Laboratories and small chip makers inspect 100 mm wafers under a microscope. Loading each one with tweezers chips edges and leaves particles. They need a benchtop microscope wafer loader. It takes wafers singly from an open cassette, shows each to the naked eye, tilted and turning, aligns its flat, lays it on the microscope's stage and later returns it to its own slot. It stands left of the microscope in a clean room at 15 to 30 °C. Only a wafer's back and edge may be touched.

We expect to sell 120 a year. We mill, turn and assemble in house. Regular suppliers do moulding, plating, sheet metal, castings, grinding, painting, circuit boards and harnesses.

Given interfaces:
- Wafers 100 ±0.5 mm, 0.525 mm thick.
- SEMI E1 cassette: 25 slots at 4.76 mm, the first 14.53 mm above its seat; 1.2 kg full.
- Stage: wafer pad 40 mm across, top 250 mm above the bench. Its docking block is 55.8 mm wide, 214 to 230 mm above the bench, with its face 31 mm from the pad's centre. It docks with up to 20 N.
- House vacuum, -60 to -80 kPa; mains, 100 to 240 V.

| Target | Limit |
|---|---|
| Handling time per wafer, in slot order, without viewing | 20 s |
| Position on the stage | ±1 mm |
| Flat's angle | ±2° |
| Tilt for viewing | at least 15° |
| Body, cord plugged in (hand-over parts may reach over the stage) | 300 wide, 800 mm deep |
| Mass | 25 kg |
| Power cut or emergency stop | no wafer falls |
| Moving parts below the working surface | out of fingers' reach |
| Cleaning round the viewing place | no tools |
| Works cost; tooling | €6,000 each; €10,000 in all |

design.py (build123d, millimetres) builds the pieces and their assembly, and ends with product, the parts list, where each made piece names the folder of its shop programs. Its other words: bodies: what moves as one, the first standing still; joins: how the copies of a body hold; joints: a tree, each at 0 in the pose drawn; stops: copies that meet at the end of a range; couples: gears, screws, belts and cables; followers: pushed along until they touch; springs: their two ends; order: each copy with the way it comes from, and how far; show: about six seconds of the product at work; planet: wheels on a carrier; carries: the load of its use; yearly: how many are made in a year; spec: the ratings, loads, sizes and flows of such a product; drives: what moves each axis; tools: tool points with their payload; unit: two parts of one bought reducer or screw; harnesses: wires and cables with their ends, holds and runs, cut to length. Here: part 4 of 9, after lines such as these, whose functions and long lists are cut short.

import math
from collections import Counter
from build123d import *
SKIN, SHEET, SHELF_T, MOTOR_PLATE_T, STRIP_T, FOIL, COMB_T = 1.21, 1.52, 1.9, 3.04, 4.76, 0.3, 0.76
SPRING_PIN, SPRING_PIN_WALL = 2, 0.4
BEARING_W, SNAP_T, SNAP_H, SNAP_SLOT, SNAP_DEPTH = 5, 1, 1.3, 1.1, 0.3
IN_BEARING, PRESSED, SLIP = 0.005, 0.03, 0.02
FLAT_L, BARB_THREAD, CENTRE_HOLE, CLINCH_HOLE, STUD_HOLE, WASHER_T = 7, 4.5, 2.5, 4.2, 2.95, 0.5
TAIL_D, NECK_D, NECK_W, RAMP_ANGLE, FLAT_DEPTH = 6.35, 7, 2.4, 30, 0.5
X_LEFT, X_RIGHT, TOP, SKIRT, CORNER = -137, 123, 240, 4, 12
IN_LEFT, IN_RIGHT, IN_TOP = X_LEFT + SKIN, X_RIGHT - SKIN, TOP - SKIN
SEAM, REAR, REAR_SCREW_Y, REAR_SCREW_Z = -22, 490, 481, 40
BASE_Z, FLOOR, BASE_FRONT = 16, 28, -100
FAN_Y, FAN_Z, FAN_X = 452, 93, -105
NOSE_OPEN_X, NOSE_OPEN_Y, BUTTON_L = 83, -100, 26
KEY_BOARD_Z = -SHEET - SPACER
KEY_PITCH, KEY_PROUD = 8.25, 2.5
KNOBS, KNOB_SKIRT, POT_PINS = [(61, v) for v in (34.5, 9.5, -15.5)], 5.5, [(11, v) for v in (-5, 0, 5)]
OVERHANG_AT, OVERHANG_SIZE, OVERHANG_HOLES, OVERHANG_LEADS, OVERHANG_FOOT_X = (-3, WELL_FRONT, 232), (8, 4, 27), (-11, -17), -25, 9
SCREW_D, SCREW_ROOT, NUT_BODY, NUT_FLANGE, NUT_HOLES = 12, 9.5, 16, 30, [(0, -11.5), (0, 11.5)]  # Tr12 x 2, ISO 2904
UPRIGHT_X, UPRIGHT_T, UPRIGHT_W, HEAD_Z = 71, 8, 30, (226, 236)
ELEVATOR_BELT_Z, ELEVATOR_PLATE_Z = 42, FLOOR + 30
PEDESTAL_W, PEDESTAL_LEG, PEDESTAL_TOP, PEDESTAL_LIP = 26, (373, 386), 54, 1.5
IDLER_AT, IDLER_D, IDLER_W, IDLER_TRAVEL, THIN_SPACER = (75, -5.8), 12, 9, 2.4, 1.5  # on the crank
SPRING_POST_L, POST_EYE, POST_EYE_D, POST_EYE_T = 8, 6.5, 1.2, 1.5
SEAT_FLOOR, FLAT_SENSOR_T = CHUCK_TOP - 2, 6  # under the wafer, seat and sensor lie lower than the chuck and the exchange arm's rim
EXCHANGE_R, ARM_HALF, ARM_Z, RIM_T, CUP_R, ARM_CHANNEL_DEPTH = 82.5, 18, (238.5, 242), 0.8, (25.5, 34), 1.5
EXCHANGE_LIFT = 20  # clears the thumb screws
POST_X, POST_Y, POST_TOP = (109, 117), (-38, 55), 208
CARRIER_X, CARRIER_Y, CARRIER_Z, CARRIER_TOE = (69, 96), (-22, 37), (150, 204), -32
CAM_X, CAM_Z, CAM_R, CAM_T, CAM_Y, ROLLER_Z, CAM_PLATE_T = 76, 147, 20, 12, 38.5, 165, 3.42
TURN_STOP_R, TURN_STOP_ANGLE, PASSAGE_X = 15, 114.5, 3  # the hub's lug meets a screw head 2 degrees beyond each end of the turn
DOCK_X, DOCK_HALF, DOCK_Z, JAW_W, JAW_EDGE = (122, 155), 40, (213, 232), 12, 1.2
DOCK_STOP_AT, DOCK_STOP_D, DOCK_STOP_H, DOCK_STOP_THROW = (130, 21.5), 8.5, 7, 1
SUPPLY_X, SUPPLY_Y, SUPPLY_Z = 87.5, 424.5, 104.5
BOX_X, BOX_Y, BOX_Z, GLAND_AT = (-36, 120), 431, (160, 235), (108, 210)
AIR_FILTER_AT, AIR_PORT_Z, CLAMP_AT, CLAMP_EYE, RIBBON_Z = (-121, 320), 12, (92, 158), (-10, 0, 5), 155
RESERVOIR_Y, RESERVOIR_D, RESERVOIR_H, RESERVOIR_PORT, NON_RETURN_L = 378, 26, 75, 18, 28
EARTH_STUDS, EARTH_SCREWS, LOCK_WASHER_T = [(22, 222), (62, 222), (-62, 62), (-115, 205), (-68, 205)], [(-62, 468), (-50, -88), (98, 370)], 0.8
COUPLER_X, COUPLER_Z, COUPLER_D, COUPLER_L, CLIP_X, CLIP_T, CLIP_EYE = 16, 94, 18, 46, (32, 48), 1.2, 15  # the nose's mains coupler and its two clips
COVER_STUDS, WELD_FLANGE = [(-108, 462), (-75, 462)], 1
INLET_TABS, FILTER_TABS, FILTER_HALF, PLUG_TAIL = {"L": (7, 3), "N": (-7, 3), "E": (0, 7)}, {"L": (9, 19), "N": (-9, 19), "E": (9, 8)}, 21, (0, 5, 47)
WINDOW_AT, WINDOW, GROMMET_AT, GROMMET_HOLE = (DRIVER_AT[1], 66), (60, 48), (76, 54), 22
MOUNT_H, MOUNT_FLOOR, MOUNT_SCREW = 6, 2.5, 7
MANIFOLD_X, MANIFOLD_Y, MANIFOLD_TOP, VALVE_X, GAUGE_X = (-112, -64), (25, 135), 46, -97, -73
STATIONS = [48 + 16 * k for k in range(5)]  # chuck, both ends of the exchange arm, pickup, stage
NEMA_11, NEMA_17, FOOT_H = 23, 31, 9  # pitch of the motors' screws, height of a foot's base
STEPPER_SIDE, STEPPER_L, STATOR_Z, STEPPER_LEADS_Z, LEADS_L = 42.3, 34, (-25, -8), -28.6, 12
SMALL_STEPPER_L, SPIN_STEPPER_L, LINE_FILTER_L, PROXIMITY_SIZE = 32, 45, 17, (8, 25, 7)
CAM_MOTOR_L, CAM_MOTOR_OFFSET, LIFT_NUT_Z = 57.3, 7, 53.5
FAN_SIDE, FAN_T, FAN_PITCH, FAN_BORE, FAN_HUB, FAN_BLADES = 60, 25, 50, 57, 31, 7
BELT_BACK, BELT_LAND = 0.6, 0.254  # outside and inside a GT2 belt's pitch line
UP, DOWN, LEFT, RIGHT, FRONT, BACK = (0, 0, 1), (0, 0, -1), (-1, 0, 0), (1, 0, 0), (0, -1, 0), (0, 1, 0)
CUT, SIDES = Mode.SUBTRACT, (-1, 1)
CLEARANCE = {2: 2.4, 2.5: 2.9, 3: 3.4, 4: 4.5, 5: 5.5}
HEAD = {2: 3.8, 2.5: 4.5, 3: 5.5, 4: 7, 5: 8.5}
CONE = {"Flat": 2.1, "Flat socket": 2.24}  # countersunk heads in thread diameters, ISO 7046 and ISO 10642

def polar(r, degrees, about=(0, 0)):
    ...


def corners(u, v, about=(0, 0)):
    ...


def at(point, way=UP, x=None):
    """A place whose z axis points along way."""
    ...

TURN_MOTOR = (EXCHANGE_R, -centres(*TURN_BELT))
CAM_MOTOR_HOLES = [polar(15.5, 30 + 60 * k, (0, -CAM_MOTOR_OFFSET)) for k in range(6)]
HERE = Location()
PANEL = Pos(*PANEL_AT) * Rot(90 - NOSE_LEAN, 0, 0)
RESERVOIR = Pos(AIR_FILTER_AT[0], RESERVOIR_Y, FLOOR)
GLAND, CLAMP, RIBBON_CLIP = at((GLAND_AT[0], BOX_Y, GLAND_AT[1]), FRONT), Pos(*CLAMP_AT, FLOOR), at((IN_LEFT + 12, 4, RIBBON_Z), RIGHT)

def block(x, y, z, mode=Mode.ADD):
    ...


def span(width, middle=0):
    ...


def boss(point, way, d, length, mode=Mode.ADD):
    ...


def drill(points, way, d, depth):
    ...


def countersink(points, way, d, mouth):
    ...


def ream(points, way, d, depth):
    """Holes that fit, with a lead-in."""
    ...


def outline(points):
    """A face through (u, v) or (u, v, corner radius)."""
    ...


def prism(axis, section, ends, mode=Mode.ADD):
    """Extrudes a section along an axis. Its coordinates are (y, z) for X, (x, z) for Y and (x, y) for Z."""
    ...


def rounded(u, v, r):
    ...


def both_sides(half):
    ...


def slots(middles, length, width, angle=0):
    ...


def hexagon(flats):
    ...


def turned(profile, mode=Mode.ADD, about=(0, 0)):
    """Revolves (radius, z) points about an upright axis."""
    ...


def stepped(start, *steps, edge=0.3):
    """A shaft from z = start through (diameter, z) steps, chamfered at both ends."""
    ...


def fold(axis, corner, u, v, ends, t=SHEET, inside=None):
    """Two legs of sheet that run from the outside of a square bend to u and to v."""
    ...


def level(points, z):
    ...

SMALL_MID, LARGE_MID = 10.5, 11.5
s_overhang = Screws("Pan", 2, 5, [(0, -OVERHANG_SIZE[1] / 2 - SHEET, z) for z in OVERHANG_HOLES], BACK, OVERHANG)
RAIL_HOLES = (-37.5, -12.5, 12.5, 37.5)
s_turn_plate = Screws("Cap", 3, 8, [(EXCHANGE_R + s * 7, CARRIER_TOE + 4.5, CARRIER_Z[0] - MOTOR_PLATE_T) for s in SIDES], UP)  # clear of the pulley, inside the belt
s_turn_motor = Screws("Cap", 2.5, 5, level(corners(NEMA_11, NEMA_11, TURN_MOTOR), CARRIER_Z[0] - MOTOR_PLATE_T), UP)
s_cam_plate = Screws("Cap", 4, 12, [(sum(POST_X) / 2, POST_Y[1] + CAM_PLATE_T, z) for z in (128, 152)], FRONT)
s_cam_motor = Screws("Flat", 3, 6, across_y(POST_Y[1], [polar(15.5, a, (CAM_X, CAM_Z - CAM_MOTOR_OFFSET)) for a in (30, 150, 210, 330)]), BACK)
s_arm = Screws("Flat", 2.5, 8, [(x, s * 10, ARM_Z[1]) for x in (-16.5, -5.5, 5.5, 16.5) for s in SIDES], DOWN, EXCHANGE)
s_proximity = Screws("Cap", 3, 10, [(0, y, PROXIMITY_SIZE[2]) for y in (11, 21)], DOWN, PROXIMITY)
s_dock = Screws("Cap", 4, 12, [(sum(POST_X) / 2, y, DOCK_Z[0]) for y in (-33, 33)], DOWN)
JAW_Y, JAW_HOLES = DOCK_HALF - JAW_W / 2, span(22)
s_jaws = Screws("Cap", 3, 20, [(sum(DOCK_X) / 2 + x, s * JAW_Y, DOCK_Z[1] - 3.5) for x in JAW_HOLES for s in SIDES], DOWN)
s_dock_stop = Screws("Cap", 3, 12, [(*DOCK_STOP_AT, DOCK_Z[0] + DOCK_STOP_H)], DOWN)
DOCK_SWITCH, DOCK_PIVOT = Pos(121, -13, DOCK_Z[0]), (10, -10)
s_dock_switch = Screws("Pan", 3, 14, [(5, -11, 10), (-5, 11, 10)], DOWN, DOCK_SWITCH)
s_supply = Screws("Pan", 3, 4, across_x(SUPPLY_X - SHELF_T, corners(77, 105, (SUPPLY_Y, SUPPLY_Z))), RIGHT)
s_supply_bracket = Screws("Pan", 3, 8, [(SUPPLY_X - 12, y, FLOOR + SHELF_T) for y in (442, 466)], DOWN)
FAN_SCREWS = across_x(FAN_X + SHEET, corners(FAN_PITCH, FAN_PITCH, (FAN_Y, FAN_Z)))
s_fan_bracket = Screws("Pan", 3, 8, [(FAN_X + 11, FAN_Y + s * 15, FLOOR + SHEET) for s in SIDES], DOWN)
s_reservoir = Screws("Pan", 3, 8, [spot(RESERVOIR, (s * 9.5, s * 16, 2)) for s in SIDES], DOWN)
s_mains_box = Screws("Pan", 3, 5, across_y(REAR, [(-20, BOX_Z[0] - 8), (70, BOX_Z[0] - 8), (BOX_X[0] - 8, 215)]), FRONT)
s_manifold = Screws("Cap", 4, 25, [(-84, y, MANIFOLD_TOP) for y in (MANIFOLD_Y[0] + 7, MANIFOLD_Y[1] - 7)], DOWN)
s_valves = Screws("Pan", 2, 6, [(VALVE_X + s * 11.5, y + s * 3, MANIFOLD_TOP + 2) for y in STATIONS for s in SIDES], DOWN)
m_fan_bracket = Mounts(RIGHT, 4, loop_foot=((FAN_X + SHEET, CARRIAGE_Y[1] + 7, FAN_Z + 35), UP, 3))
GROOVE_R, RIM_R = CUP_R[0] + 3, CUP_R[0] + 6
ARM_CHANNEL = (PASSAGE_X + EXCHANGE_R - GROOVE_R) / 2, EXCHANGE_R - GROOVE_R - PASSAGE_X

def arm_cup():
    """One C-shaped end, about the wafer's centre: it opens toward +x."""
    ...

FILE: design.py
def make_exchange_arm():
    cup, (middle, length) = Pos(EXCHANGE_R, 0) * arm_cup(), ARM_CHANNEL
    with BuildPart() as arm:
        block(span(2 * EXCHANGE_R - 40), span(2 * ARM_HALF), ARM_Z)
        drill([(s * EXCHANGE_R, 0, ARM_Z[0]) for s in SIDES], UP, 2 * CUP_R[1] - 2, 4)
        add([cup, Rot(0, 0, 180) * cup])
        prism("Z", slots([(0, 0)], 2 * (EXCHANGE_R - GROOVE_R) + 5.5, 7), (ARM_Z[0], ARM_Z[0] + FOIL), CUT)  # vacuum channels and the bed of their cover
        prism("Z", slots([(s * middle, 0) for s in SIDES], length + 2.5, 2.5), (ARM_Z[0], ARM_Z[0] + ARM_CHANNEL_DEPTH), CUT)
        drill([(s * (EXCHANGE_R - GROOVE_R), 0, ARM_Z[0]) for s in SIDES], UP, 1.5, 5)
        s_arm.clear(4)
    return arm.part


def make_arm_foil():
    with BuildPart() as foil:
        prism("Z", slots([(0, 0)], 2 * (EXCHANGE_R - GROOVE_R) + 5.2, 6.7), (0, FOIL))
        drill([(s * PASSAGE_X, 0, 0) for s in SIDES], UP, 2.5, FOIL)
    return foil.part


def make_turn_motor_plate():
    ends = (CARRIER_Z[0] - MOTOR_PLATE_T, CARRIER_Z[0])
    with BuildPart() as plate:
        prism("Z", rounded(span(31, EXCHANGE_R), (TURN_MOTOR[1] - 16, -11.5), 2), ends)
        drill([(*TURN_MOTOR, ends[0])], UP, 22.3, 4)
        prism("Z", slots([(p.X, p.Y) for p in s_turn_plate.points], 5, 3.4, 90), ends, CUT)  # to tighten the belt
        s_turn_motor.clear(4)
    return plate.part


def make_cam_plate():
    with BuildPart() as plate:
        prism("Y", rounded((CAM_X - 21, POST_X[1] + 2), span(40, CAM_Z - CAM_MOTOR_OFFSET), 2), (POST_Y[1], POST_Y[1] + CAM_PLATE_T))
        drill([(CAM_X, POST_Y[1], CAM_Z)], BACK, 12.3, CAM_PLATE_T)
        s_cam_plate.clear(CAM_PLATE_T)
        s_cam_motor.clear(CAM_PLATE_T)
    return plate.part


def make_lift_cam():
    """An eccentric: at both dead centres it holds the arm with no torque."""
    with BuildPart() as cam:
        boss((-EXCHANGE_LIFT / 2, 0, 0), UP, 2 * CAM_R, CAM_T)
        chamfer(cam.edges().filter_by(GeomType.CIRCLE), 0.5)
        ream([(0, 0, CAM_T)], DOWN, 6, CAM_T)
        drill([(0, 0, CAM_T - 4)], RIGHT, 3, CAM_R)
    return cam.part


def make_dock_plate():
    with BuildPart() as plate:
        block((POST_X[0], DOCK_X[1]), span(2 * DOCK_HALF), (POST_TOP, DOCK_Z[0]))
        s_dock.clear(5)
        s_jaws.tap(through=21)
        s_dock_stop.tap(through=13)
        s_dock_switch.tap(through=15, frame=DOCK_SWITCH)
    return plate.part


def dock_stop_blank():
    with BuildPart() as blank:
        stepped(0, (DOCK_STOP_D, DOCK_STOP_H))
    return blank.part


def make_dock_stop():
    """An eccentric, clamped by its screw. The stage meets it within the switch's overtravel."""
    blank = dock_stop_blank()
    with BuildPart() as stop:
        add(blank)
        drill([(0, -DOCK_STOP_THROW, 0)], UP, 3.1, DOCK_STOP_H)
    return stop.part


def make_dock_jaw():
    with BuildPart() as jaw:
        block(span(DOCK_X[1] - DOCK_X[0]), span(JAW_W), DOCK_Z)
        chamfer(jaw.edges().group_by(Axis.Z)[-1].sort_by(Axis.Y)[0], JAW_EDGE)
        holes = [(x, 0, DOCK_Z[1]) for x in JAW_HOLES]
        drill(holes, DOWN, 3.4, 19)
        drill(holes, DOWN, 6.5, 3.5)
    return jaw.part


# ---------------------------------------------------------------- vacuum and electrics

def make_manifold():
    gallery_x, gallery_z, outlet_z = VALVE_X - 4, FLOOR + 7, FLOOR + 9
    with BuildPart() as manifold:
        block(MANIFOLD_X, MANIFOLD_Y, (FLOOR, MANIFOLD_TOP))
        drill([(gallery_x, MANIFOLD_Y[1], gallery_z)], FRONT, 4.2, MANIFOLD_Y[1] - STATIONS[0] + 3)
        drill([(gallery_x, MANIFOLD_Y[1], gallery_z)], FRONT, 5, 6)
        drill([(x, y, z) for x, z in ((gallery_x, gallery_z), (VALVE_X + 4, outlet_z), (GAUGE_X, outlet_z)) for y in STATIONS], UP, 1.8, 12)
        drill([(GAUGE_X, y, MANIFOLD_TOP) for y in STATIONS], DOWN, 5, 5)
        outlets = [(MANIFOLD_X[1], y, outlet_z) for y in STATIONS]
        drill(outlets, LEFT, 2.5, MANIFOLD_X[1] - VALVE_X - 2.5)
        drill(outlets, LEFT, 3, 4.5)
        s_manifold.clear(18)
        s_valves.tap()
    return manifold.part


def make_supply_bracket():
    with BuildPart() as bracket:
        fold("Y", (SUPPLY_X, FLOOR), SUPPLY_X - 18, 60, (420, SUPPLY_Y + 48.5), SHELF_T)
        block((SUPPLY_X - SHELF_T, SUPPLY_X), span(97, SUPPLY_Y), (FLOOR + 2 * SHELF_T, SUPPLY_Z + 62))
        s_supply.clear(SHELF_T)
        s_supply_bracket.clear(SHELF_T)
    return bracket.part


def make_fan_bracket():
    with BuildPart() as bracket:
        fold("Y", (FAN_X, FLOOR), FAN_X + 17, FAN_Z + 32, span(64, FAN_Y))
        prism("X", rounded((FAN_Y - 32, FAN_Y - 14), (FAN_Z, FAN_Z + 49), 3), (FAN_X, FAN_X + SHEET))  # holds the fixed end of the elevator's cable loop
        drill([(FAN_X, FAN_Y, FAN_Z)], RIGHT, FAN_BORE, SHEET)
        drill(FAN_SCREWS, LEFT, 5.2, SHEET)
        s_fan_bracket.clear(SHEET)
        m_fan_bracket.tap(through=5)
    return bracket.part


def make_mains_box():
    """With the rear panel and the right cover it shuts in the inlet, the filter and the supply's mains terminals."""
    (left, right), (low, top), rear, floor_end = BOX_X, BOX_Z, REAR - SHEET, SUPPLY_X - 3.5
    floor, wall = (left + 2 * SHEET + 0.5, floor_end), (low + 2 * SHEET + 0.5, top)
    with BuildPart() as box:
        fold("X", (BOX_Y, low), rear - 10, top, floor)
        fold("X", (rear, low + SHEET), rear - 10, low - 14, floor)
        fold("Z", (left, BOX_Y), floor_end, rear - 10, wall)
        fold("Z", (left + SHEET, rear), left - 14, rear - 10, wall)
        prism("Y", [(floor_end, 171), (106, 171), (106, 154, 2), (right, 154, 2), (right, top, 8), (floor_end, top)], (BOX_Y, BOX_Y + SHEET))
        drill([GLAND.position], BACK, 12.3, SHEET)
        s_mains_box.bore(CLINCH_HOLE, 0, 4, HERE)
    return box.part


# ---------------------------------------------------------------- bought parts

def cross_recess(d, ends):
    block(span(d), span(0.2 * d), ends, CUT)
    block(span(0.2 * d), span(d), ends, CUT)


def make_screw(head, d, length):
    with BuildPart() as screw:
        boss((0, 0, 0), DOWN, d, length)
        if head == "Cap":
            turned([(0, 0), (HEAD[d] / 2, 0), (HEAD[d] / 2, 0.9 * d), (HEAD[d] / 2 - 0.1 * d, d), (0, d)])
            prism("Z", hexagon({2.5: 2, 3: 2.5, 4: 3, 5: 4}[d]), (0.45 * d, d), CUT)
        elif head == "Pan":
            r = {2: 2, 3: 2.8, 4.8: 4.55}[d]
            turned([(0, 0), (r, 0), (r, 0.8 * d, 0.45 * d), (0, 0.8 * d)])
            cross_recess(d, (0.35 * d, d))
        elif head == "Button":
            turned([(0, 0), (0.95 * d, 0), (0.95 * d, 0.1 * d), (0.7 * d, 0.43 * d, d), (0.4 * d, 0.55 * d), (0, 0.55 * d)])
            prism("Z", hexagon(2 * d / 3), (0.2 * d, d), CUT)
        elif head == "Slotted":
            turned([(0, 0), (d, 0), (d, 0.65 * d, 0.3 * d), (0, 0.65 * d)])
            block(span(2 * d), span(0.25 * d), (0.35 * d, d), CUT)
        elif head in CONE:
            depth = (CONE[head] - 1) * d / 2
            turned([(0, 0), (d / 2 + depth, 0), (d / 2, -depth), (0, -depth)])
            if head == "Flat":
                cross_recess(d, (-0.4 * d, 0))
            else:
                prism("Z", hexagon(2 * d / 3), (-0.4 * d, 0), CUT)
        else:
            prism("Z", hexagon(d / 2), (-0.39 * length, 0), CUT)
    return screw.part


def make_ring(bore, d, height):
    with BuildPart() as ring:
        boss((0, 0, 0), UP, d, height)
        if bore:
            drill([(0, 0, 0)], UP, bore, height)
    return ring.part


def make_race(bore, d):
    """A ring of a ball bearing."""
    with BuildPart() as race:
        add(make_ring(bore, d, BEARING_W))
        chamfer(race.edges().filter_by(GeomType.CIRCLE), 0.2)
    return race.part


def make_o_ring(bore, cord=1):
    with BuildPart() as ring:
        Torus((bore + cord) / 2, cord / 2)
    return ring.part


def make_lip_seal(bore, d, height):
    """Its open side is up, toward the air."""
    r, big = bore / 2, d / 2
    with BuildPart() as seal:
        turned([(r + 0.4, 0), (big, 0), (big, height), (big - 0.8, height), (big - 0.8, 1), (r + 0.9, 1), (r + 0.6, height - 0.4), (r, height - 0.4), (r, height - 1.2)])
    return seal.part


def make_insert():
    with BuildPart() as insert:
        boss((0, 0, 0), DOWN, 4, 4)
        drill([(0, 0, 0)], DOWN, 3, 4)
    return insert.part


def make_pin(d, length):
    with BuildPart() as pin:
        stepped(0, (d, length), edge=d / 10)
    return pin.part


def make_grooved_pin():
    with BuildPart() as pin:
        stepped(0, (3, 16))
        for angle in (0, 120, 240):
            prism("Z", [polar(1.1, angle), polar(2, angle - 15), polar(2, angle + 15)], (8, 16), CUT)
    return pin.part


def make_spring_pin(length):
    r, bore = SPRING_PIN / 2, SPRING_PIN / 2 - SPRING_PIN_WALL
    with BuildPart() as pin:
        turned([(bore, 0), (r - 0.2, 0), (r, -0.45), (r, 0.45 - length), (r - 0.2, -length), (bore, -length)])
        block(span(0.24), (-SPRING_PIN, 0), (-length, 0), CUT)
    return pin.part


def make_snap_ring(bore):
    """Sprung into its groove."""
    d = bore + 2 * SNAP_DEPTH
    with BuildPart() as ring:
        add(make_ring(d - 2 * SNAP_H, d, SNAP_T))
        prism("Z", both_sides([(1, -1), (5, -d)]), (0, SNAP_T), CUT)
    return ring.part


def make_nut(d, flats, height):
    with BuildPart() as nut:
        prism("Z", hexagon(flats), (0, height))
        drill([(0, 0, 0)], UP, d, height)
    return nut.part


def make_clinch_nut(d):
    with BuildPart() as nut:
        turned([(d / 2, -0.9), (CLINCH_HOLE / 2, -0.9), (CLINCH_HOLE / 2, 0), (3.15, 0), (3.15, 1.5), (d / 2, 1.5)])
    return nut.part


def make_weld_stud():
    with BuildPart() as weld_stud:
        turned([(0, 0), (2.75, 0), (2.75, WELD_FLANGE), (1.8, WELD_FLANGE), (1.8, 2), (2, 2), (2, 9.6), (1.6, 10), (0, 10)])
    return weld_stud.part


def make_standoff(length):
    with BuildPart() as standoff:
        prism("Z", hexagon(5.5), (0, length))
        boss((0, 0, 0), DOWN, 3, 5.5)
        drill([(0, 0, length)], DOWN, 3, 6)
    return standoff.part


def make_stepper(side, length, pitch, thread, deep):
    with BuildPart() as case:
        block(span(side), span(side), (-length, 0))
        chamfer(case.edges().filter_by(Axis.Z), side / 14)
        boss((0, 0, 0), UP, 22, 2)
        drill([(0, 0, 2)], DOWN, 5.1, length + 2)
        drill(level(corners(pitch, pitch), 0), DOWN, thread, deep)
    return case.part


def make_motor_shaft(d, start, end, *flats):
    with BuildPart() as shaft:
        stepped(start, (d, end))
        for ends in flats:
            block((d / 2 - 0.5, d), span(d), ends, CUT)
    return shaft.part


def make_flanged_nut(bore, body, flange, thick, length, holes, hole_d):
    with BuildPart() as nut:
        turned([(bore / 2, -thick), (flange / 2, -thick), (flange / 2, 0), (body / 2, 0), (body / 2, length), (bore / 2, length)])
        drill(level(holes, 0), DOWN, hole_d, thick)
    return nut.part


def make_elevator_screw():
    low = ELEVATOR_BELT_Z - LARGE_MID
    with BuildPart() as screw:
        stepped(low, (8 - SLIP, PEDESTAL_TOP - BEARING_W), (8 + IN_BEARING, PEDESTAL_TOP), (SCREW_ROOT, PEDESTAL_TOP + 2), (SCREW_D, HEAD_Z[0] - 2), (SCREW_ROOT, HEAD_Z[0]), (8 + IN_BEARING, HEAD_Z[0] + BEARING_W))
        block((3.5, 5), span(8), (low, low + FLAT_L), CUT)
    return screw.part


def make_pulley(teeth, bore, flange, hub, hub_length, screws=(RIGHT,)):
    r, z = teeth / math.pi - BELT_LAND, hub_length
    with BuildPart() as pulley:
        turned([(bore / 2, z), (flange / 2, z), (flange / 2, z + 1), (r, z + 1), (r, z + 8), (flange / 2, z + 8), (flange / 2, z + 9), (bore / 2, z + 9)])
        turned([(bore / 2, 0), (hub / 2, 0), (hub / 2, z), (bore / 2, z)])
        drill(level([polar(r - 0.2, 360 / teeth * k) for k in range(teeth)], z + 1), UP, 1.1, 7)
        for way in screws:
            drill([(0, 0, z / 2)], way, 3, hub)
    return pulley.part


def make_belt(small, large, distance, *idlers):  # without its teeth
    """A GT2 belt round a large pulley at the origin and a small one along x. An idler presses on its back, so its radius counts as negative."""
    wheels = [((0, 0), large / math.pi), *((centre, -IDLER_D / 2 - BELT_BACK) for centre in idlers), ((distance, 0), small / math.pi)]
    leaves = [math.degrees(math.atan2(b[1] - a[1], b[0] - a[0]) - math.acos((r - next_r) / math.dist(a, b))) for (a, r), (b, next_r) in zip(wheels, [*wheels[1:], wheels[0]])]
    wraps = [(leaves[k] - leaves[k - 1]) % math.copysign(360, r) for k, (_, r) in enumerate(wheels)]
    with BuildPart() as belt:
        for grow, mode in ((BELT_BACK, Mode.ADD), (-BELT_LAND, CUT)):
            arcs = [[polar(r + grow, last - part * wrap, centre) for part in (1, 0.5, 0)] for (centre, r), last, wrap in zip(wheels, leaves, wraps)]
            with BuildSketch():
                with BuildLine():
                    for k, arc in enumerate(arcs):
                        Line(arcs[k - 1][2], arc[0])
                        ThreePointArc(*arc)
                make_face()
            extrude(amount=3, both=True, mode=mode)
    return belt.part


def make_idler():
    r = IDLER_D / 2
    with BuildPart() as idler:
        turned([(3.05, 0), (r + 3, 0), (r + 3, 1), (r, 1), (r, IDLER_W - 1), (r + 3, IDLER_W - 1), (r + 3, IDLER_W), (3.05, IDLER_W)])
    return idler.part


def rail_section(play):
    return both_sides([(6 + play, 0), (6 + play, 3.6), (5 + play, 4.6), (5 + play, 5.4), (6 + play, 6.4), (6 + play, 8 + play)])


def make_rail():
    with BuildPart() as rail:
        prism("X", rail_section(0), span(100))
        drill([(x, 0, 0) for x in RAIL_HOLES], UP, 3.5, 8)
        drill([(x, 0, 3.5) for x in RAIL_HOLES], UP, 6, 5)
    return rail.part


def make_rail_carriage():
    with BuildPart() as carriage:
        block(span(21.7), span(27), (3, 13))
        block(span(34.7), span(26), (3, 12.5))
        prism("X", rail_section(0.05), span(40), CUT)
        drill(level(corners(15, 20), 13), DOWN, 3, 3.5)
    return carriage.part


def make_coupling():
    with BuildPart() as coupling:
        turned([(2.5, 0), (8, 0), (8, 7), (7, 7), (7, 13), (8, 13), (8, 20), (TAIL_D / 2, 20), (TAIL_D / 2, 10), (2.5, 10)])
        drill([(0, 0, 3.5), (0, 0, 16.5)], RIGHT, 3, 9)
    return coupling.part


def make_shoulder_screw():
    with BuildPart() as screw:
        stepped(-6, (3, 0), (4, 6.4), (7, 9.4))
        prism("Z", hexagon(2), (7.4, 9.4), CUT)
    return screw.part


def make_slot_sensor():
    with BuildPart() as sensor:
        prism("Y", both_sides([(12.5, 0), (12.5, 2.5), (6.5, 2.5), (6.5, 12.5), (2.5, 12.5), (2.5, 3.5)]), span(7))
        block(span(10), (-10, -3.5), (0, 3.5))
        drill([(s * 9.5, 0, 0) for s in SIDES], UP, 3.2, 2.5)
    return sensor.part


def make_flat_sensor():
    with BuildPart() as sensor:
        prism("Z", slots([(70, 0)], 56, 6.6), (-FLAT_SENSOR_T, 0))
        prism("Z", slots([(86, 0)], 22, 6.6), (0, 10.5))
        drill([(48.7, 0, 0)], DOWN, 4, 0.5)  # lens, under the wafer's edge
        drill([(68, 0, 0)], DOWN, 3.4, 6)
        turned([(0, 0), (3.36, 0), (1.5, -1.86), (0, -1.86)], CUT, (68, 0))
    return sensor.part


def make_overhang_sensor():
    width, thick, length = OVERHANG_SIZE
    with BuildPart() as sensor:
        block(span(width), span(thick), (-length, 0))
        drill([(s * width / 4, 0, 0) for s in SIDES], DOWN, 2.5, 0.5)  # lenses
        s_overhang.tap(through=SHEET + thick)
    return sensor.part


def make_proximity_switch():
    width, length, height = PROXIMITY_SIZE
    with BuildPart() as switch:
        block(span(width), (0, length), (0, height))
        s_proximity.clear(height, d=3.2)
    return switch.part


def make_spring_post():
    """Its eye keeps the spring's hook whichever way that pulls."""
    with BuildPart() as post:
        stepped(-5, (3, SPRING_POST_L))
        prism("Z", hexagon(4), (0, 2))
        for s in SIDES:
            block((s * POST_EYE_T / 2, s * 2), span(4), (POST_EYE - 2, SPRING_POST_L), CUT)
        drill([(-POST_EYE_T / 2, 0, POST_EYE)], RIGHT, POST_EYE_D, POST_EYE_T)
    return post.part


def make_led():
    with BuildPart() as led:
        turned([(0, 0), (1.9, 0), (1.9, 1), (1.5, 1), (1.5, 5.16, 1.4), (0, 5.16)])
        block(span(3), span(0.5), (-4, 0))
    return led.part


def make_dock_switch():
    with BuildPart() as switch:
        prism("Z", rounded(span(16), span(28), 2), (0, 10))
        block((8, 12), span(5, DOCK_PIVOT[1]), (0, 2))
        boss((*DOCK_PIVOT, 2), UP, 1.5, 8)
        s_dock_switch.clear(10, d=3.1)
    return switch.part


def make_dock_lever():
    with BuildPart() as lever:
        boss((*DOCK_PIVOT, 2), UP, 3.2, 8)
        block((9.8, 10.2), (DOCK_PIVOT[1], 16), (4, 8))
        drill([(*DOCK_PIVOT, 2)], UP, 1.6, 8)
    return lever.part


def make_dock_roller():
    with BuildPart() as roller:
        boss((8, 16, 8), BACK, 12, 13)
        for k in range(5):
            boss((8, 16 + 2.8 * k, 8), BACK, 13, 1.8)  # ribs
    return roller.part


def make_key(w, h, lamp=None, hinged=False):
    """A key switch as it stands on the board, with a lens at lamp."""
    top = KEY_PROUD - KEY_BOARD_Z
    with BuildPart() as key:
        block(span(w), span(h), (0, top))
        chamfer(key.edges().group_by(Axis.Z)[-1], 0.5)
        if hinged:
            block(span(w), span(0.5, 3), (top - 1, top), CUT)
        if lamp is not None:
            drill([(0, lamp, top)], DOWN, 2.4, 1)
    return key.part


def make_display():
    with BuildPart() as display:
        block(span(14), span(10), (0, -KEY_BOARD_Z))
    return display.part


def make_lamp():
    with BuildPart() as lamp:
        turned([(0, 0), (2.2, 0), (2.2, 6), (1.5, 6), (1.5, 10.3, 1.2), (0, 10.3)])
    return lamp.part


def make_code_switch():
    with BuildPart() as switch:
        block(span(7), span(7), (0, 5))
        boss((0, 0, 5), UP, 3.8, 5)
        block(span(4), span(0.7), (9, 10), CUT)
    return switch.part


def make_toggle():
    with BuildPart() as toggle:
        block(span(6.5), span(9), (0, 11))
        block(span(2.1), span(6), (6, 11), CUT)
        drill([(-2, 0, 9)], RIGHT, 1.6, 4)
    return toggle.part


def make_toggle_lever():
    with BuildPart() as lever:
        turned([(0, 7.5), (1, 7.5), (1, 12), (1.8, 18, 1), (0, 18)])
        boss((-1.9, 0, 9), RIGHT, 1.5, 3.8)
    return lever.part


def make_pot():
    with BuildPart() as pot:
        turned([(0, -8.5), (8.25, -8.5), (8.25, 0), (3.5, 0), (3.5, 7), (3.05, 7), (3.05, -3), (0, -3)])
        block((5, 12), span(14), (-3, -1.5))
        for u, v in POT_PINS:
            block(span(0.4, u), span(1, v), (KEY_BOARD_Z, -3))
        for s in SIDES:
            block(span(5), span(2, s * 6.5), (KEY_BOARD_Z, -8))  # lugs of the case
    return pot.part


def make_pot_shaft():
    with BuildPart() as shaft:
        stepped(-3, (6, 14))
        block((1.5, 4), span(6), (8, 14), CUT)
    return shaft.part


def make_button_body(w, h):
    with BuildPart() as body:
        block(span(w), span(h), (0, 3))
        boss((0, 0, 0), DOWN, 12, BUTTON_L)
        block(span(w - 1.7), span(h - 1.7), (0.8, 3), CUT)
        drill([(0, 0, 3)], DOWN, 6.1, 14)
    return body.part


def make_button_cap(w, h):
    with BuildPart() as cap:
        block(span(w), span(h), (2.3, 6))
        fillet(cap.edges().group_by(Axis.Z)[-1], 0.8)
        boss((0, 0, 2.3), DOWN, 6, 11)
    return cap.part


def make_nipple():
    with BuildPart() as nipple:
        turned([(0, -3), (1.5, -3), (1.5, 2), (1, 2), (1, 4.5), (1.3, 4.5), (0.9, 7), (0, 7)])
        prism("Z", hexagon(4.5), (0, 2.5))
        drill([(0, 0, -3)], UP, 1.2, 10)
    return nipple.part


def make_line_filter():  # without its sintered element
    tip = LINE_FILTER_L
    with BuildPart() as body:
        turned([(0, -3), (1.5, -3), (1.5, 2), (3.4, 2), (3.4, tip - 4.5), (1, tip - 4.5), (1, tip - 2.5), (1.3, tip - 2.5), (0.9, tip), (0, tip)])
        prism("Z", hexagon(7), (0, 3))
        drill([(0, 0, -3)], UP, 1.2, tip + 3)
    return body.part


def make_hose_elbow():
    with BuildPart() as elbow:
        boss((0, 0, 0), DOWN, 3, 3)
        block(span(5), span(5), (0, 6.5))
        boss((0, 0, 4), RIGHT, 2, 4.5)
        add(Solid.make_cone(1.3, 0.9, 2.5, Plane((4.5, 0, 4), z_dir=RIGHT)))
        drill([(0, 0, -3)], UP, 1.4, 8)
        drill([(0, 0, 4)], RIGHT, 1.2, 7)
    return elbow.part


def make_push_in():
    with BuildPart() as fitting:
        turned([(1.2, -4), (2.5, -4), (2.5, 0), (5.5, 0), (5.5, 17), (3, 17), (3, 3), (1.2, 3)])
    return fitting.part


def make_bulkhead():
    with BuildPart() as union:
        boss((0, 0, -20), UP, 12, 30)
        prism("Z", hexagon(16), (0, 5))
        drill([(0, 0, -20)], UP, 6, 30)
    return union.part


def make_stage_union():
    with BuildPart() as union:
        add(make_bulkhead())
        turned([(0.6, -4), (3, -4), (3, -20), (1, -20), (1, -24.5), (1.3, -24.5), (0.9, -27), (0.6, -27)])
    return union.part


def make_valve():
    with BuildPart() as valve:
        block(span(28), span(11), (0, 2))
        block(span(18), span(10), (2, 36))
        drill([(s * 11.5, s * 3, 0) for s in SIDES], UP, 2.2, 2)
        drill([(s * 4, 0, 0) for s in SIDES], UP, 2, 4)
    return valve.part


def make_vacuum_switch():
    with BuildPart() as switch:
        boss((0, 0, -4), UP, 5, 4)
        prism("Z", hexagon(10), (0, 5))
        boss((0, 0, 5), UP, 10, 20)
        drill([(0, 0, -4)], UP, 2, 6)
    return switch.part


def make_air_filter():
    with BuildPart() as body:
        block(span(18), span(40), (0, 2))
        boss((0, 0, 2), UP, 18, 48)
        boss((0, -12, AIR_PORT_Z), BACK, 11, 24)
        drill([(0, -12, AIR_PORT_Z)], BACK, 6, 24)
        drill([(0, s * 16, 0) for s in SIDES], UP, 3.4, 2)
    return body.part


def make_reservoir():
    with BuildPart() as body:
        block(span(RESERVOIR_D), span(40), (0, 2))
        turned([(0, 2), (RESERVOIR_D / 2 - 0.25, 2), (RESERVOIR_D / 2 - 0.25, RESERVOIR_H, 3), (0, RESERVOIR_H)])
        boss((0, -RESERVOIR_PORT, AIR_PORT_Z), BACK, 11, 2 * RESERVOIR_PORT)
        drill([(0, 0, 2)], UP, RESERVOIR_D - 3, RESERVOIR_H - 4)
        drill([(0, -RESERVOIR_PORT, AIR_PORT_Z)], BACK, 6, RESERVOIR_PORT)
        drill([(0, RESERVOIR_PORT, AIR_PORT_Z)], FRONT, 5, RESERVOIR_PORT)
        s_reservoir.clear(2, frame=RESERVOIR.inverse())
    return body.part


def make_non_return_valve():  # without its poppet
    with BuildPart() as valve:
        turned([(1.2, -4), (2.5, -4), (2.5, 0), (5.5, 0), (5.5, NON_RETURN_L), (3, NON_RETURN_L), (3, NON_RETURN_L - 14), (1.2, NON_RETURN_L - 14)])
        prism("Z", hexagon(12), (0, 6))
        drill([(0, 0, 0)], UP, 2.4, 6)
    return valve.part


def make_mains_filter():
    x, z = FILTER_TABS["E"]
    with BuildPart() as body:
        block(span(14), span(60), (0, 1.5))
        prism("Z", rounded(span(34), span(2 * FILTER_HALF - 6), 2), (0, 25))
        block(span(4.8, x), (0, -FILTER_HALF - 7), span(0.8, z))
        drill([(0, s * 26, 0) for s in SIDES], UP, 3.4, 2)
    return body.part


def make_filter_bushing():
    """The insulator at one end of the filter, with its two tabs."""
    with BuildPart() as bushing:
        prism("Y", slots([(0, FILTER_TABS["L"][1])], 29, 10), (FILTER_HALF - 3, FILTER_HALF))
        for x, z in (FILTER_TABS[name] for name in "LN"):
            block(span(4.8, x), (FILTER_HALF, FILTER_HALF + 7), span(0.8, z))
    return bushing.part


def make_gland():
    with BuildPart() as gland:
        turned([(0, -8), (6, -8), (6, 5.5), (8.4, 5.5), (8.4, 16.5, 4), (6, 22), (0, 22)])
        prism("Z", hexagon(15), (0, 3.5))
        drill([(0, 0, -8)], UP, 6.6, 30)
    return gland.part


def make_grommet():
    r = GROMMET_HOLE / 2
    with BuildPart() as grommet:
        turned(rounded((r - 3.5, r + 1.5), span(SHEET + 4), 1))
        turned([(r, -SHEET / 2), (r + 2, -SHEET / 2), (r + 2, SHEET / 2), (r, SHEET / 2)], CUT)
    return grommet.part


def make_edge_guard():
    """Lines a window of the well's liner."""
    frame = lambda grow: outline(rounded(span(WINDOW[0] + 2 * grow), span(WINDOW[1] + 2 * grow), 6 + grow))
    with BuildPart() as guard:
        prism("Z", frame(2.5) - frame(-1), span(SHEET + 1.6))
        prism("Z", frame(3) - frame(0), span(SHEET), CUT)
    return guard.part


def make_ribbon_clip():
    with BuildPart() as clip:
        block(span(14), (-10, 8), (0, 1.5))
        prism("X", [(-10, 1.5), (-7, 1.5), (-7, 2.5), (7, 2.5), (8, 3.5), (8, 4), (-10, 4, 1)], span(8))
    return clip.part


def make_boot():
    """Stretched over a button's soldered terminals; its mouth closes on the cable's jacket."""
    with BuildPart() as boot:
        turned([(5.7, 8), (7.2, 8), (7.2, -12), (4.5, -18), (3.3, -18), (6, -12), (6, 0), (5.7, 0)])
    return boot.part

def make_lock_washer():
    with BuildPart() as washer:
        prism("Z", [polar(r, 36 * k + angle) for k in range(10) for r, angle in ((3.1, 0), (4, 4), (4, 22), (3.1, 26))], (0, LOCK_WASHER_T))
        drill([(0, 0, 0)], UP, 4.3, LOCK_WASHER_T)
    return washer.part


def make_cord_plug():
    """IEC 60320 C13, as it sits in the inlet."""
    _, middle, tail = PLUG_TAIL
    with BuildPart() as plug:
        prism("Z", both_sides([(11.7, -2.7), (11.7, 7.8), (6.8, 12.7)]), (-14, 3))
        prism("Z", rounded(span(25), span(17, middle), 3), (3, 32))
        turned([(0, 32), (6.5, 32), (4.5, tail), (0, tail)], about=(0, middle))
        for x, y in INLET_TABS.values():
            block(span(1.95, x), span(4, y), (-14, 1), CUT)
    return plug.part


def coupler_half():
    """A closed hood, whose gland grips the cable's jacket."""
    r = COUPLER_D / 2
    turned([(0, 0), (r, 0), (r, COUPLER_L - 8), (r - 2, COUPLER_L - 6), (r - 2, COUPLER_L, 2), (0, COUPLER_L)])


def make_mains_socket():  # without its contacts
    with BuildPart() as socket:
        coupler_half()
        drill([(0, 0, 0)], UP, 12, 10)
    return socket.part


def make_mains_plug():  # without its contacts
    with BuildPart() as plug:
        coupler_half()
        boss((0, 0, 0), DOWN, 12, 9)
    return plug.part


def make_coupler_clip():
    r = COUPLER_D / 2
    with BuildPart() as clip:
        boss((-5, 0, 0), RIGHT, COUPLER_D + 2 * CLIP_T, 10)
        block(span(10), (r - CLIP_T, r + CLIP_T), (0, CLIP_EYE + 5))
        drill([(-5, 0, 0)], RIGHT, COUPLER_D, 10)
        drill([(0, 0, CLIP_EYE)], BACK, CLEARANCE[3], COUPLER_D)
    return clip.part


def make_cable_clamp():
    with BuildPart() as clamp:
        prism("Z", rounded((-16, 4), span(30), 3), (0, 2))
        block((-15, -5), span(16), (2, 10))
        for way in (FRONT, BACK):
            drill([CLAMP_EYE], way, 4.2, 8)
        drill([(0, s * 11, 0) for s in SIDES], UP, 3.4, 2)
    return clamp.part


def make_tie_mount():
    with BuildPart() as mount:
        prism("Z", rounded((-3.5, MOUNT_SCREW + 4.5), span(9), 1.5), (0, MOUNT_FLOOR))
        block(span(7), span(4), (0, MOUNT_H))
        block(span(4), span(9), (MOUNT_FLOOR, MOUNT_H - 1.5), CUT)  # the tie passes here
        drill([(MOUNT_SCREW, 0, 0)], UP, 3.2, MOUNT_FLOOR)
        countersink([(MOUNT_SCREW, 0, MOUNT_FLOOR)], DOWN, 3, 6.3)
    return mount.part


def make_supply():
    with BuildPart() as supply:
        block(span(129), span(97), (0, 30))
        block((47.5, 65), span(97), (17, 30), CUT)  # terminals
        drill(level(corners(105, 77), 0), UP, 3, 3)
    return supply.part


def make_inlet():
    with BuildPart() as inlet:
        prism("Z", both_sides([(15.5, -18), (25, -4), (25, 4), (15.5, 18)]), (0, 3))
        prism("Z", rounded(span(27), span(31.5), 2), (-24, 0))
        prism("Z", both_sides([(12, -3), (12, 8), (7, 13)]), (-14, 3), CUT)
        for x, y in INLET_TABS.values():
            block(span(2, x), span(4, y), (-14, 0))
            block(span(0.8, x), span(4.8, y), (-32, -24))
        drill([(s * 20, 0, 0) for s in SIDES], UP, 3.4, 3)
    return inlet.part


def make_foot_stud():
    with BuildPart() as stud:
        stepped(3 - FOOT_H, (8, 25), edge=0.75)
    return stud.part


def make_foot_base():
    with BuildPart() as base:
        turned([(0, -FOOT_H), (12, -FOOT_H), (12.5, 0.5 - FOOT_H), (12.5, 4 - FOOT_H, 1.6), (0, 4 - FOOT_H)])
        prism("Z", hexagon(14), (4 - FOOT_H, 0))
        drill([(0, 0, 0)], DOWN, 8, FOOT_H - 3)
    return base.part


def stepper_section():
    half, corner = STEPPER_SIDE / 2, STEPPER_SIDE / 2 - 4.5
    return both_sides([(corner, -half), (half, -corner), (half, corner), (corner, half)])


def make_stepper_caps(shaft_d):
    with BuildPart() as caps:
        for ends in ((-STEPPER_L, STATOR_Z[0]), (STATOR_Z[1], 0)):
            prism("Z", stepper_section(), ends)
        boss((0, 0, 0), UP, 22, 2)
        drill([(0, 0, 2)], DOWN, shaft_d + 0.2, 9)
        drill(level(corners(NEMA_17, NEMA_17), 0), DOWN, 3, 4.5)
        drill(level(corners(NEMA_17, NEMA_17), -STEPPER_L), UP, 5.6, 1.2)  # heads of the case screws
        block(span(6.3), span(4, -STEPPER_SIDE / 2), span(2.7, STEPPER_LEADS_Z), CUT)
    return caps.part


def make_lift_stepper():
    caps = make_stepper_caps(8)
    with BuildPart() as stepper:
        add(caps)
        block(span(16), span(12, -STEPPER_SIDE / 2), span(5, STEPPER_LEADS_Z), CUT)  # JST PH socket
        for x in range(-5, 6, 2):
            boss((x, 6 - STEPPER_SIDE / 2, STEPPER_LEADS_Z), FRONT, 0.6, 5)
    return stepper.part


def make_stepper_stator():
    with BuildPart() as stator:
        prism("Z", stepper_section(), STATOR_Z)
    return stator.part


def make_leads(count, start, z, length):
    """The first stretch of a unit's own wires."""
    with BuildPart() as leads:
        for k in range(count):
            boss(((k - (count - 1) / 2) * 1.25, start, z), FRONT, 1.2, length)
    return leads.part


def make_lift_nut():
    with BuildPart() as nut:
        boss((0, 0, LIFT_NUT_Z - 10), UP, 10.2, 15)
        boss((0, 0, LIFT_NUT_Z), UP, 22, 3.5)
        drill([(0, 0, LIFT_NUT_Z - 10)], UP, 8.1, 15)
        drill(level([polar(8, 90 * k) for k in range(4)], LIFT_NUT_Z), UP, 3.5, 3.5)
    return nut.part


def make_cam_motor():
    middle = (0, -CAM_MOTOR_OFFSET)
    with BuildPart() as motor:
        turned([(0, 0), (18.5, 0), (18.5, -3), (18.2, -3), (18.2, -25.5), (18.5, -25.5), (18.5, -26.5), (17.25, -26.5), (17.25, -CAM_MOTOR_L, 2), (5, -CAM_MOTOR_L),
                (5, -CAM_MOTOR_L - 2.5), (0, -CAM_MOTOR_L - 2.5)], about=middle)
        boss((0, 0, 0), UP, 12, 6)
        drill([(0, 0, 6)], DOWN, 6.06, 12)
        drill(level(CAM_MOTOR_HOLES, 0), DOWN, 3, 3)
        for s in SIDES:
            block(span(0.5, s * 11), span(3, middle[1]), (-CAM_MOTOR_L - 6, -CAM_MOTOR_L))  # terminals
    return motor.part


def make_fan_frame():
    with BuildPart() as frame:
        for ends in ((0, 4), (FAN_T - 4, FAN_T)):
            prism("Z", rounded(span(FAN_SIDE), span(FAN_SIDE), 4.2), ends)
        boss((0, 0, 0), UP, FAN_SIDE - 0.4, FAN_T)
        drill([(0, 0, 0)], UP, FAN_BORE, FAN_T)
        for angle in (30, 150, 270):
            prism("Z", Rot(0, 0, angle) * outline(rounded((0, FAN_BORE / 2 + 1), span(3.8), 0.5)), (0, 3))  # struts
        boss((0, 0, 0), UP, FAN_HUB, 3)
        drill(level(corners(FAN_PITCH, FAN_PITCH), 0), UP, 4.3, FAN_T)
        block(span(2.5), (-FAN_SIDE, 1 - FAN_HUB / 2), (0, 1.3), CUT)  # channel of the leads
    return frame.part


def make_fan_gasket():
    """As it lies squeezed against the cover and the rear panel's flange."""
    with BuildPart() as gasket:
        prism("X", rounded(span(FAN_SIDE + 6, FAN_Y), span(FAN_SIDE + 6, FAN_Z), 5), (IN_LEFT, FAN_X - FAN_T))
        drill([(IN_LEFT, FAN_Y, FAN_Z)], RIGHT, FAN_BORE, FAN_T)
        block((IN_LEFT, IN_LEFT + SHEET), (REAR - 15, REAR), (FLOOR, TOP), CUT)
    return gasket.part


def fan_blade():
    middle, height = FAN_T / 2 + 1.5, FAN_T - 6
    with BuildPart() as blade:
        for r, lean in ((FAN_HUB / 2 - 3, 50), (FAN_BORE / 2 + 1, 28)):
            half = height / math.sin(math.radians(lean)) / 2
            with BuildSketch(Plane((r, 0, middle), (0, *polar(1, lean)), RIGHT)):
                with BuildLine():
                    for camber in (half / 7, half / 7 + 0.9):
                        ThreePointArc((-half, 0), (0, camber), (half, 0))
                make_face()
        loft()
        boss((0, 0, 0), UP, FAN_BORE - 1.6, FAN_T, Mode.INTERSECT)
    return blade.part


def make_fan_rotor():
    blade = fan_blade()
    with BuildPart() as rotor:
        turned([(0, 3.4), (FAN_HUB / 2, 3.4), (FAN_HUB / 2, FAN_T - 0.5, 1.2), (0, FAN_T - 0.5)])
        with PolarLocations(0, FAN_BLADES):
            add(blade)
    return rotor.part


# ---------------------------------------------------------------- where repeated pieces stand

PLACES = {}


def put(piece, *places):
    """Notes the places of further copies, and gives their names."""
    known = PLACES.setdefault(piece, [])
    known += places
    return [f"{piece}-{k + 1}" for k in range(len(known) - len(places), len(known))]


def nuts_on(piece, screws, grip):
    return put(piece, *[screws.frame * at(p + screws.way * grip, screws.way) for p in screws.points])


def bearings(size, *places):
    return list(zip(put(f"Bearing {size} inner", *places), put(f"Bearing {size} outer", *places)))


def pair(centre, ends, inset=0, width=BEARING_W):
    return Pos(*centre, ends[0] + inset), Pos(*centre, ends[1] - inset - width)


def belt_place(large, small, z):
    return Pos(*large, z) * Rot(0, 0, math.degrees(math.atan2(small[1] - large[1], small[0] - large[0])))


def on_board(*middles):
    return [PANEL * Pos(u, v, KEY_BOARD_Z) for u, v in middles]


def place_of(copy):
    piece, _, number = copy.rpartition("-")
    return PLACES[piece][int(number) - 1]


def barb_tip(copy):
    """The end of a nipple, filter, elbow or union, with z along the hose."""
    return place_of(copy) * (at((7, 0, 4), RIGHT) if "elbow" in copy else at((0, 0, -27), DOWN) if "union" in copy else Pos(0, 0, LINE_FILTER_L if "filter" in copy else 7))


def copies(piece, shape):
    return [place * shape for place in PLACES[piece]]
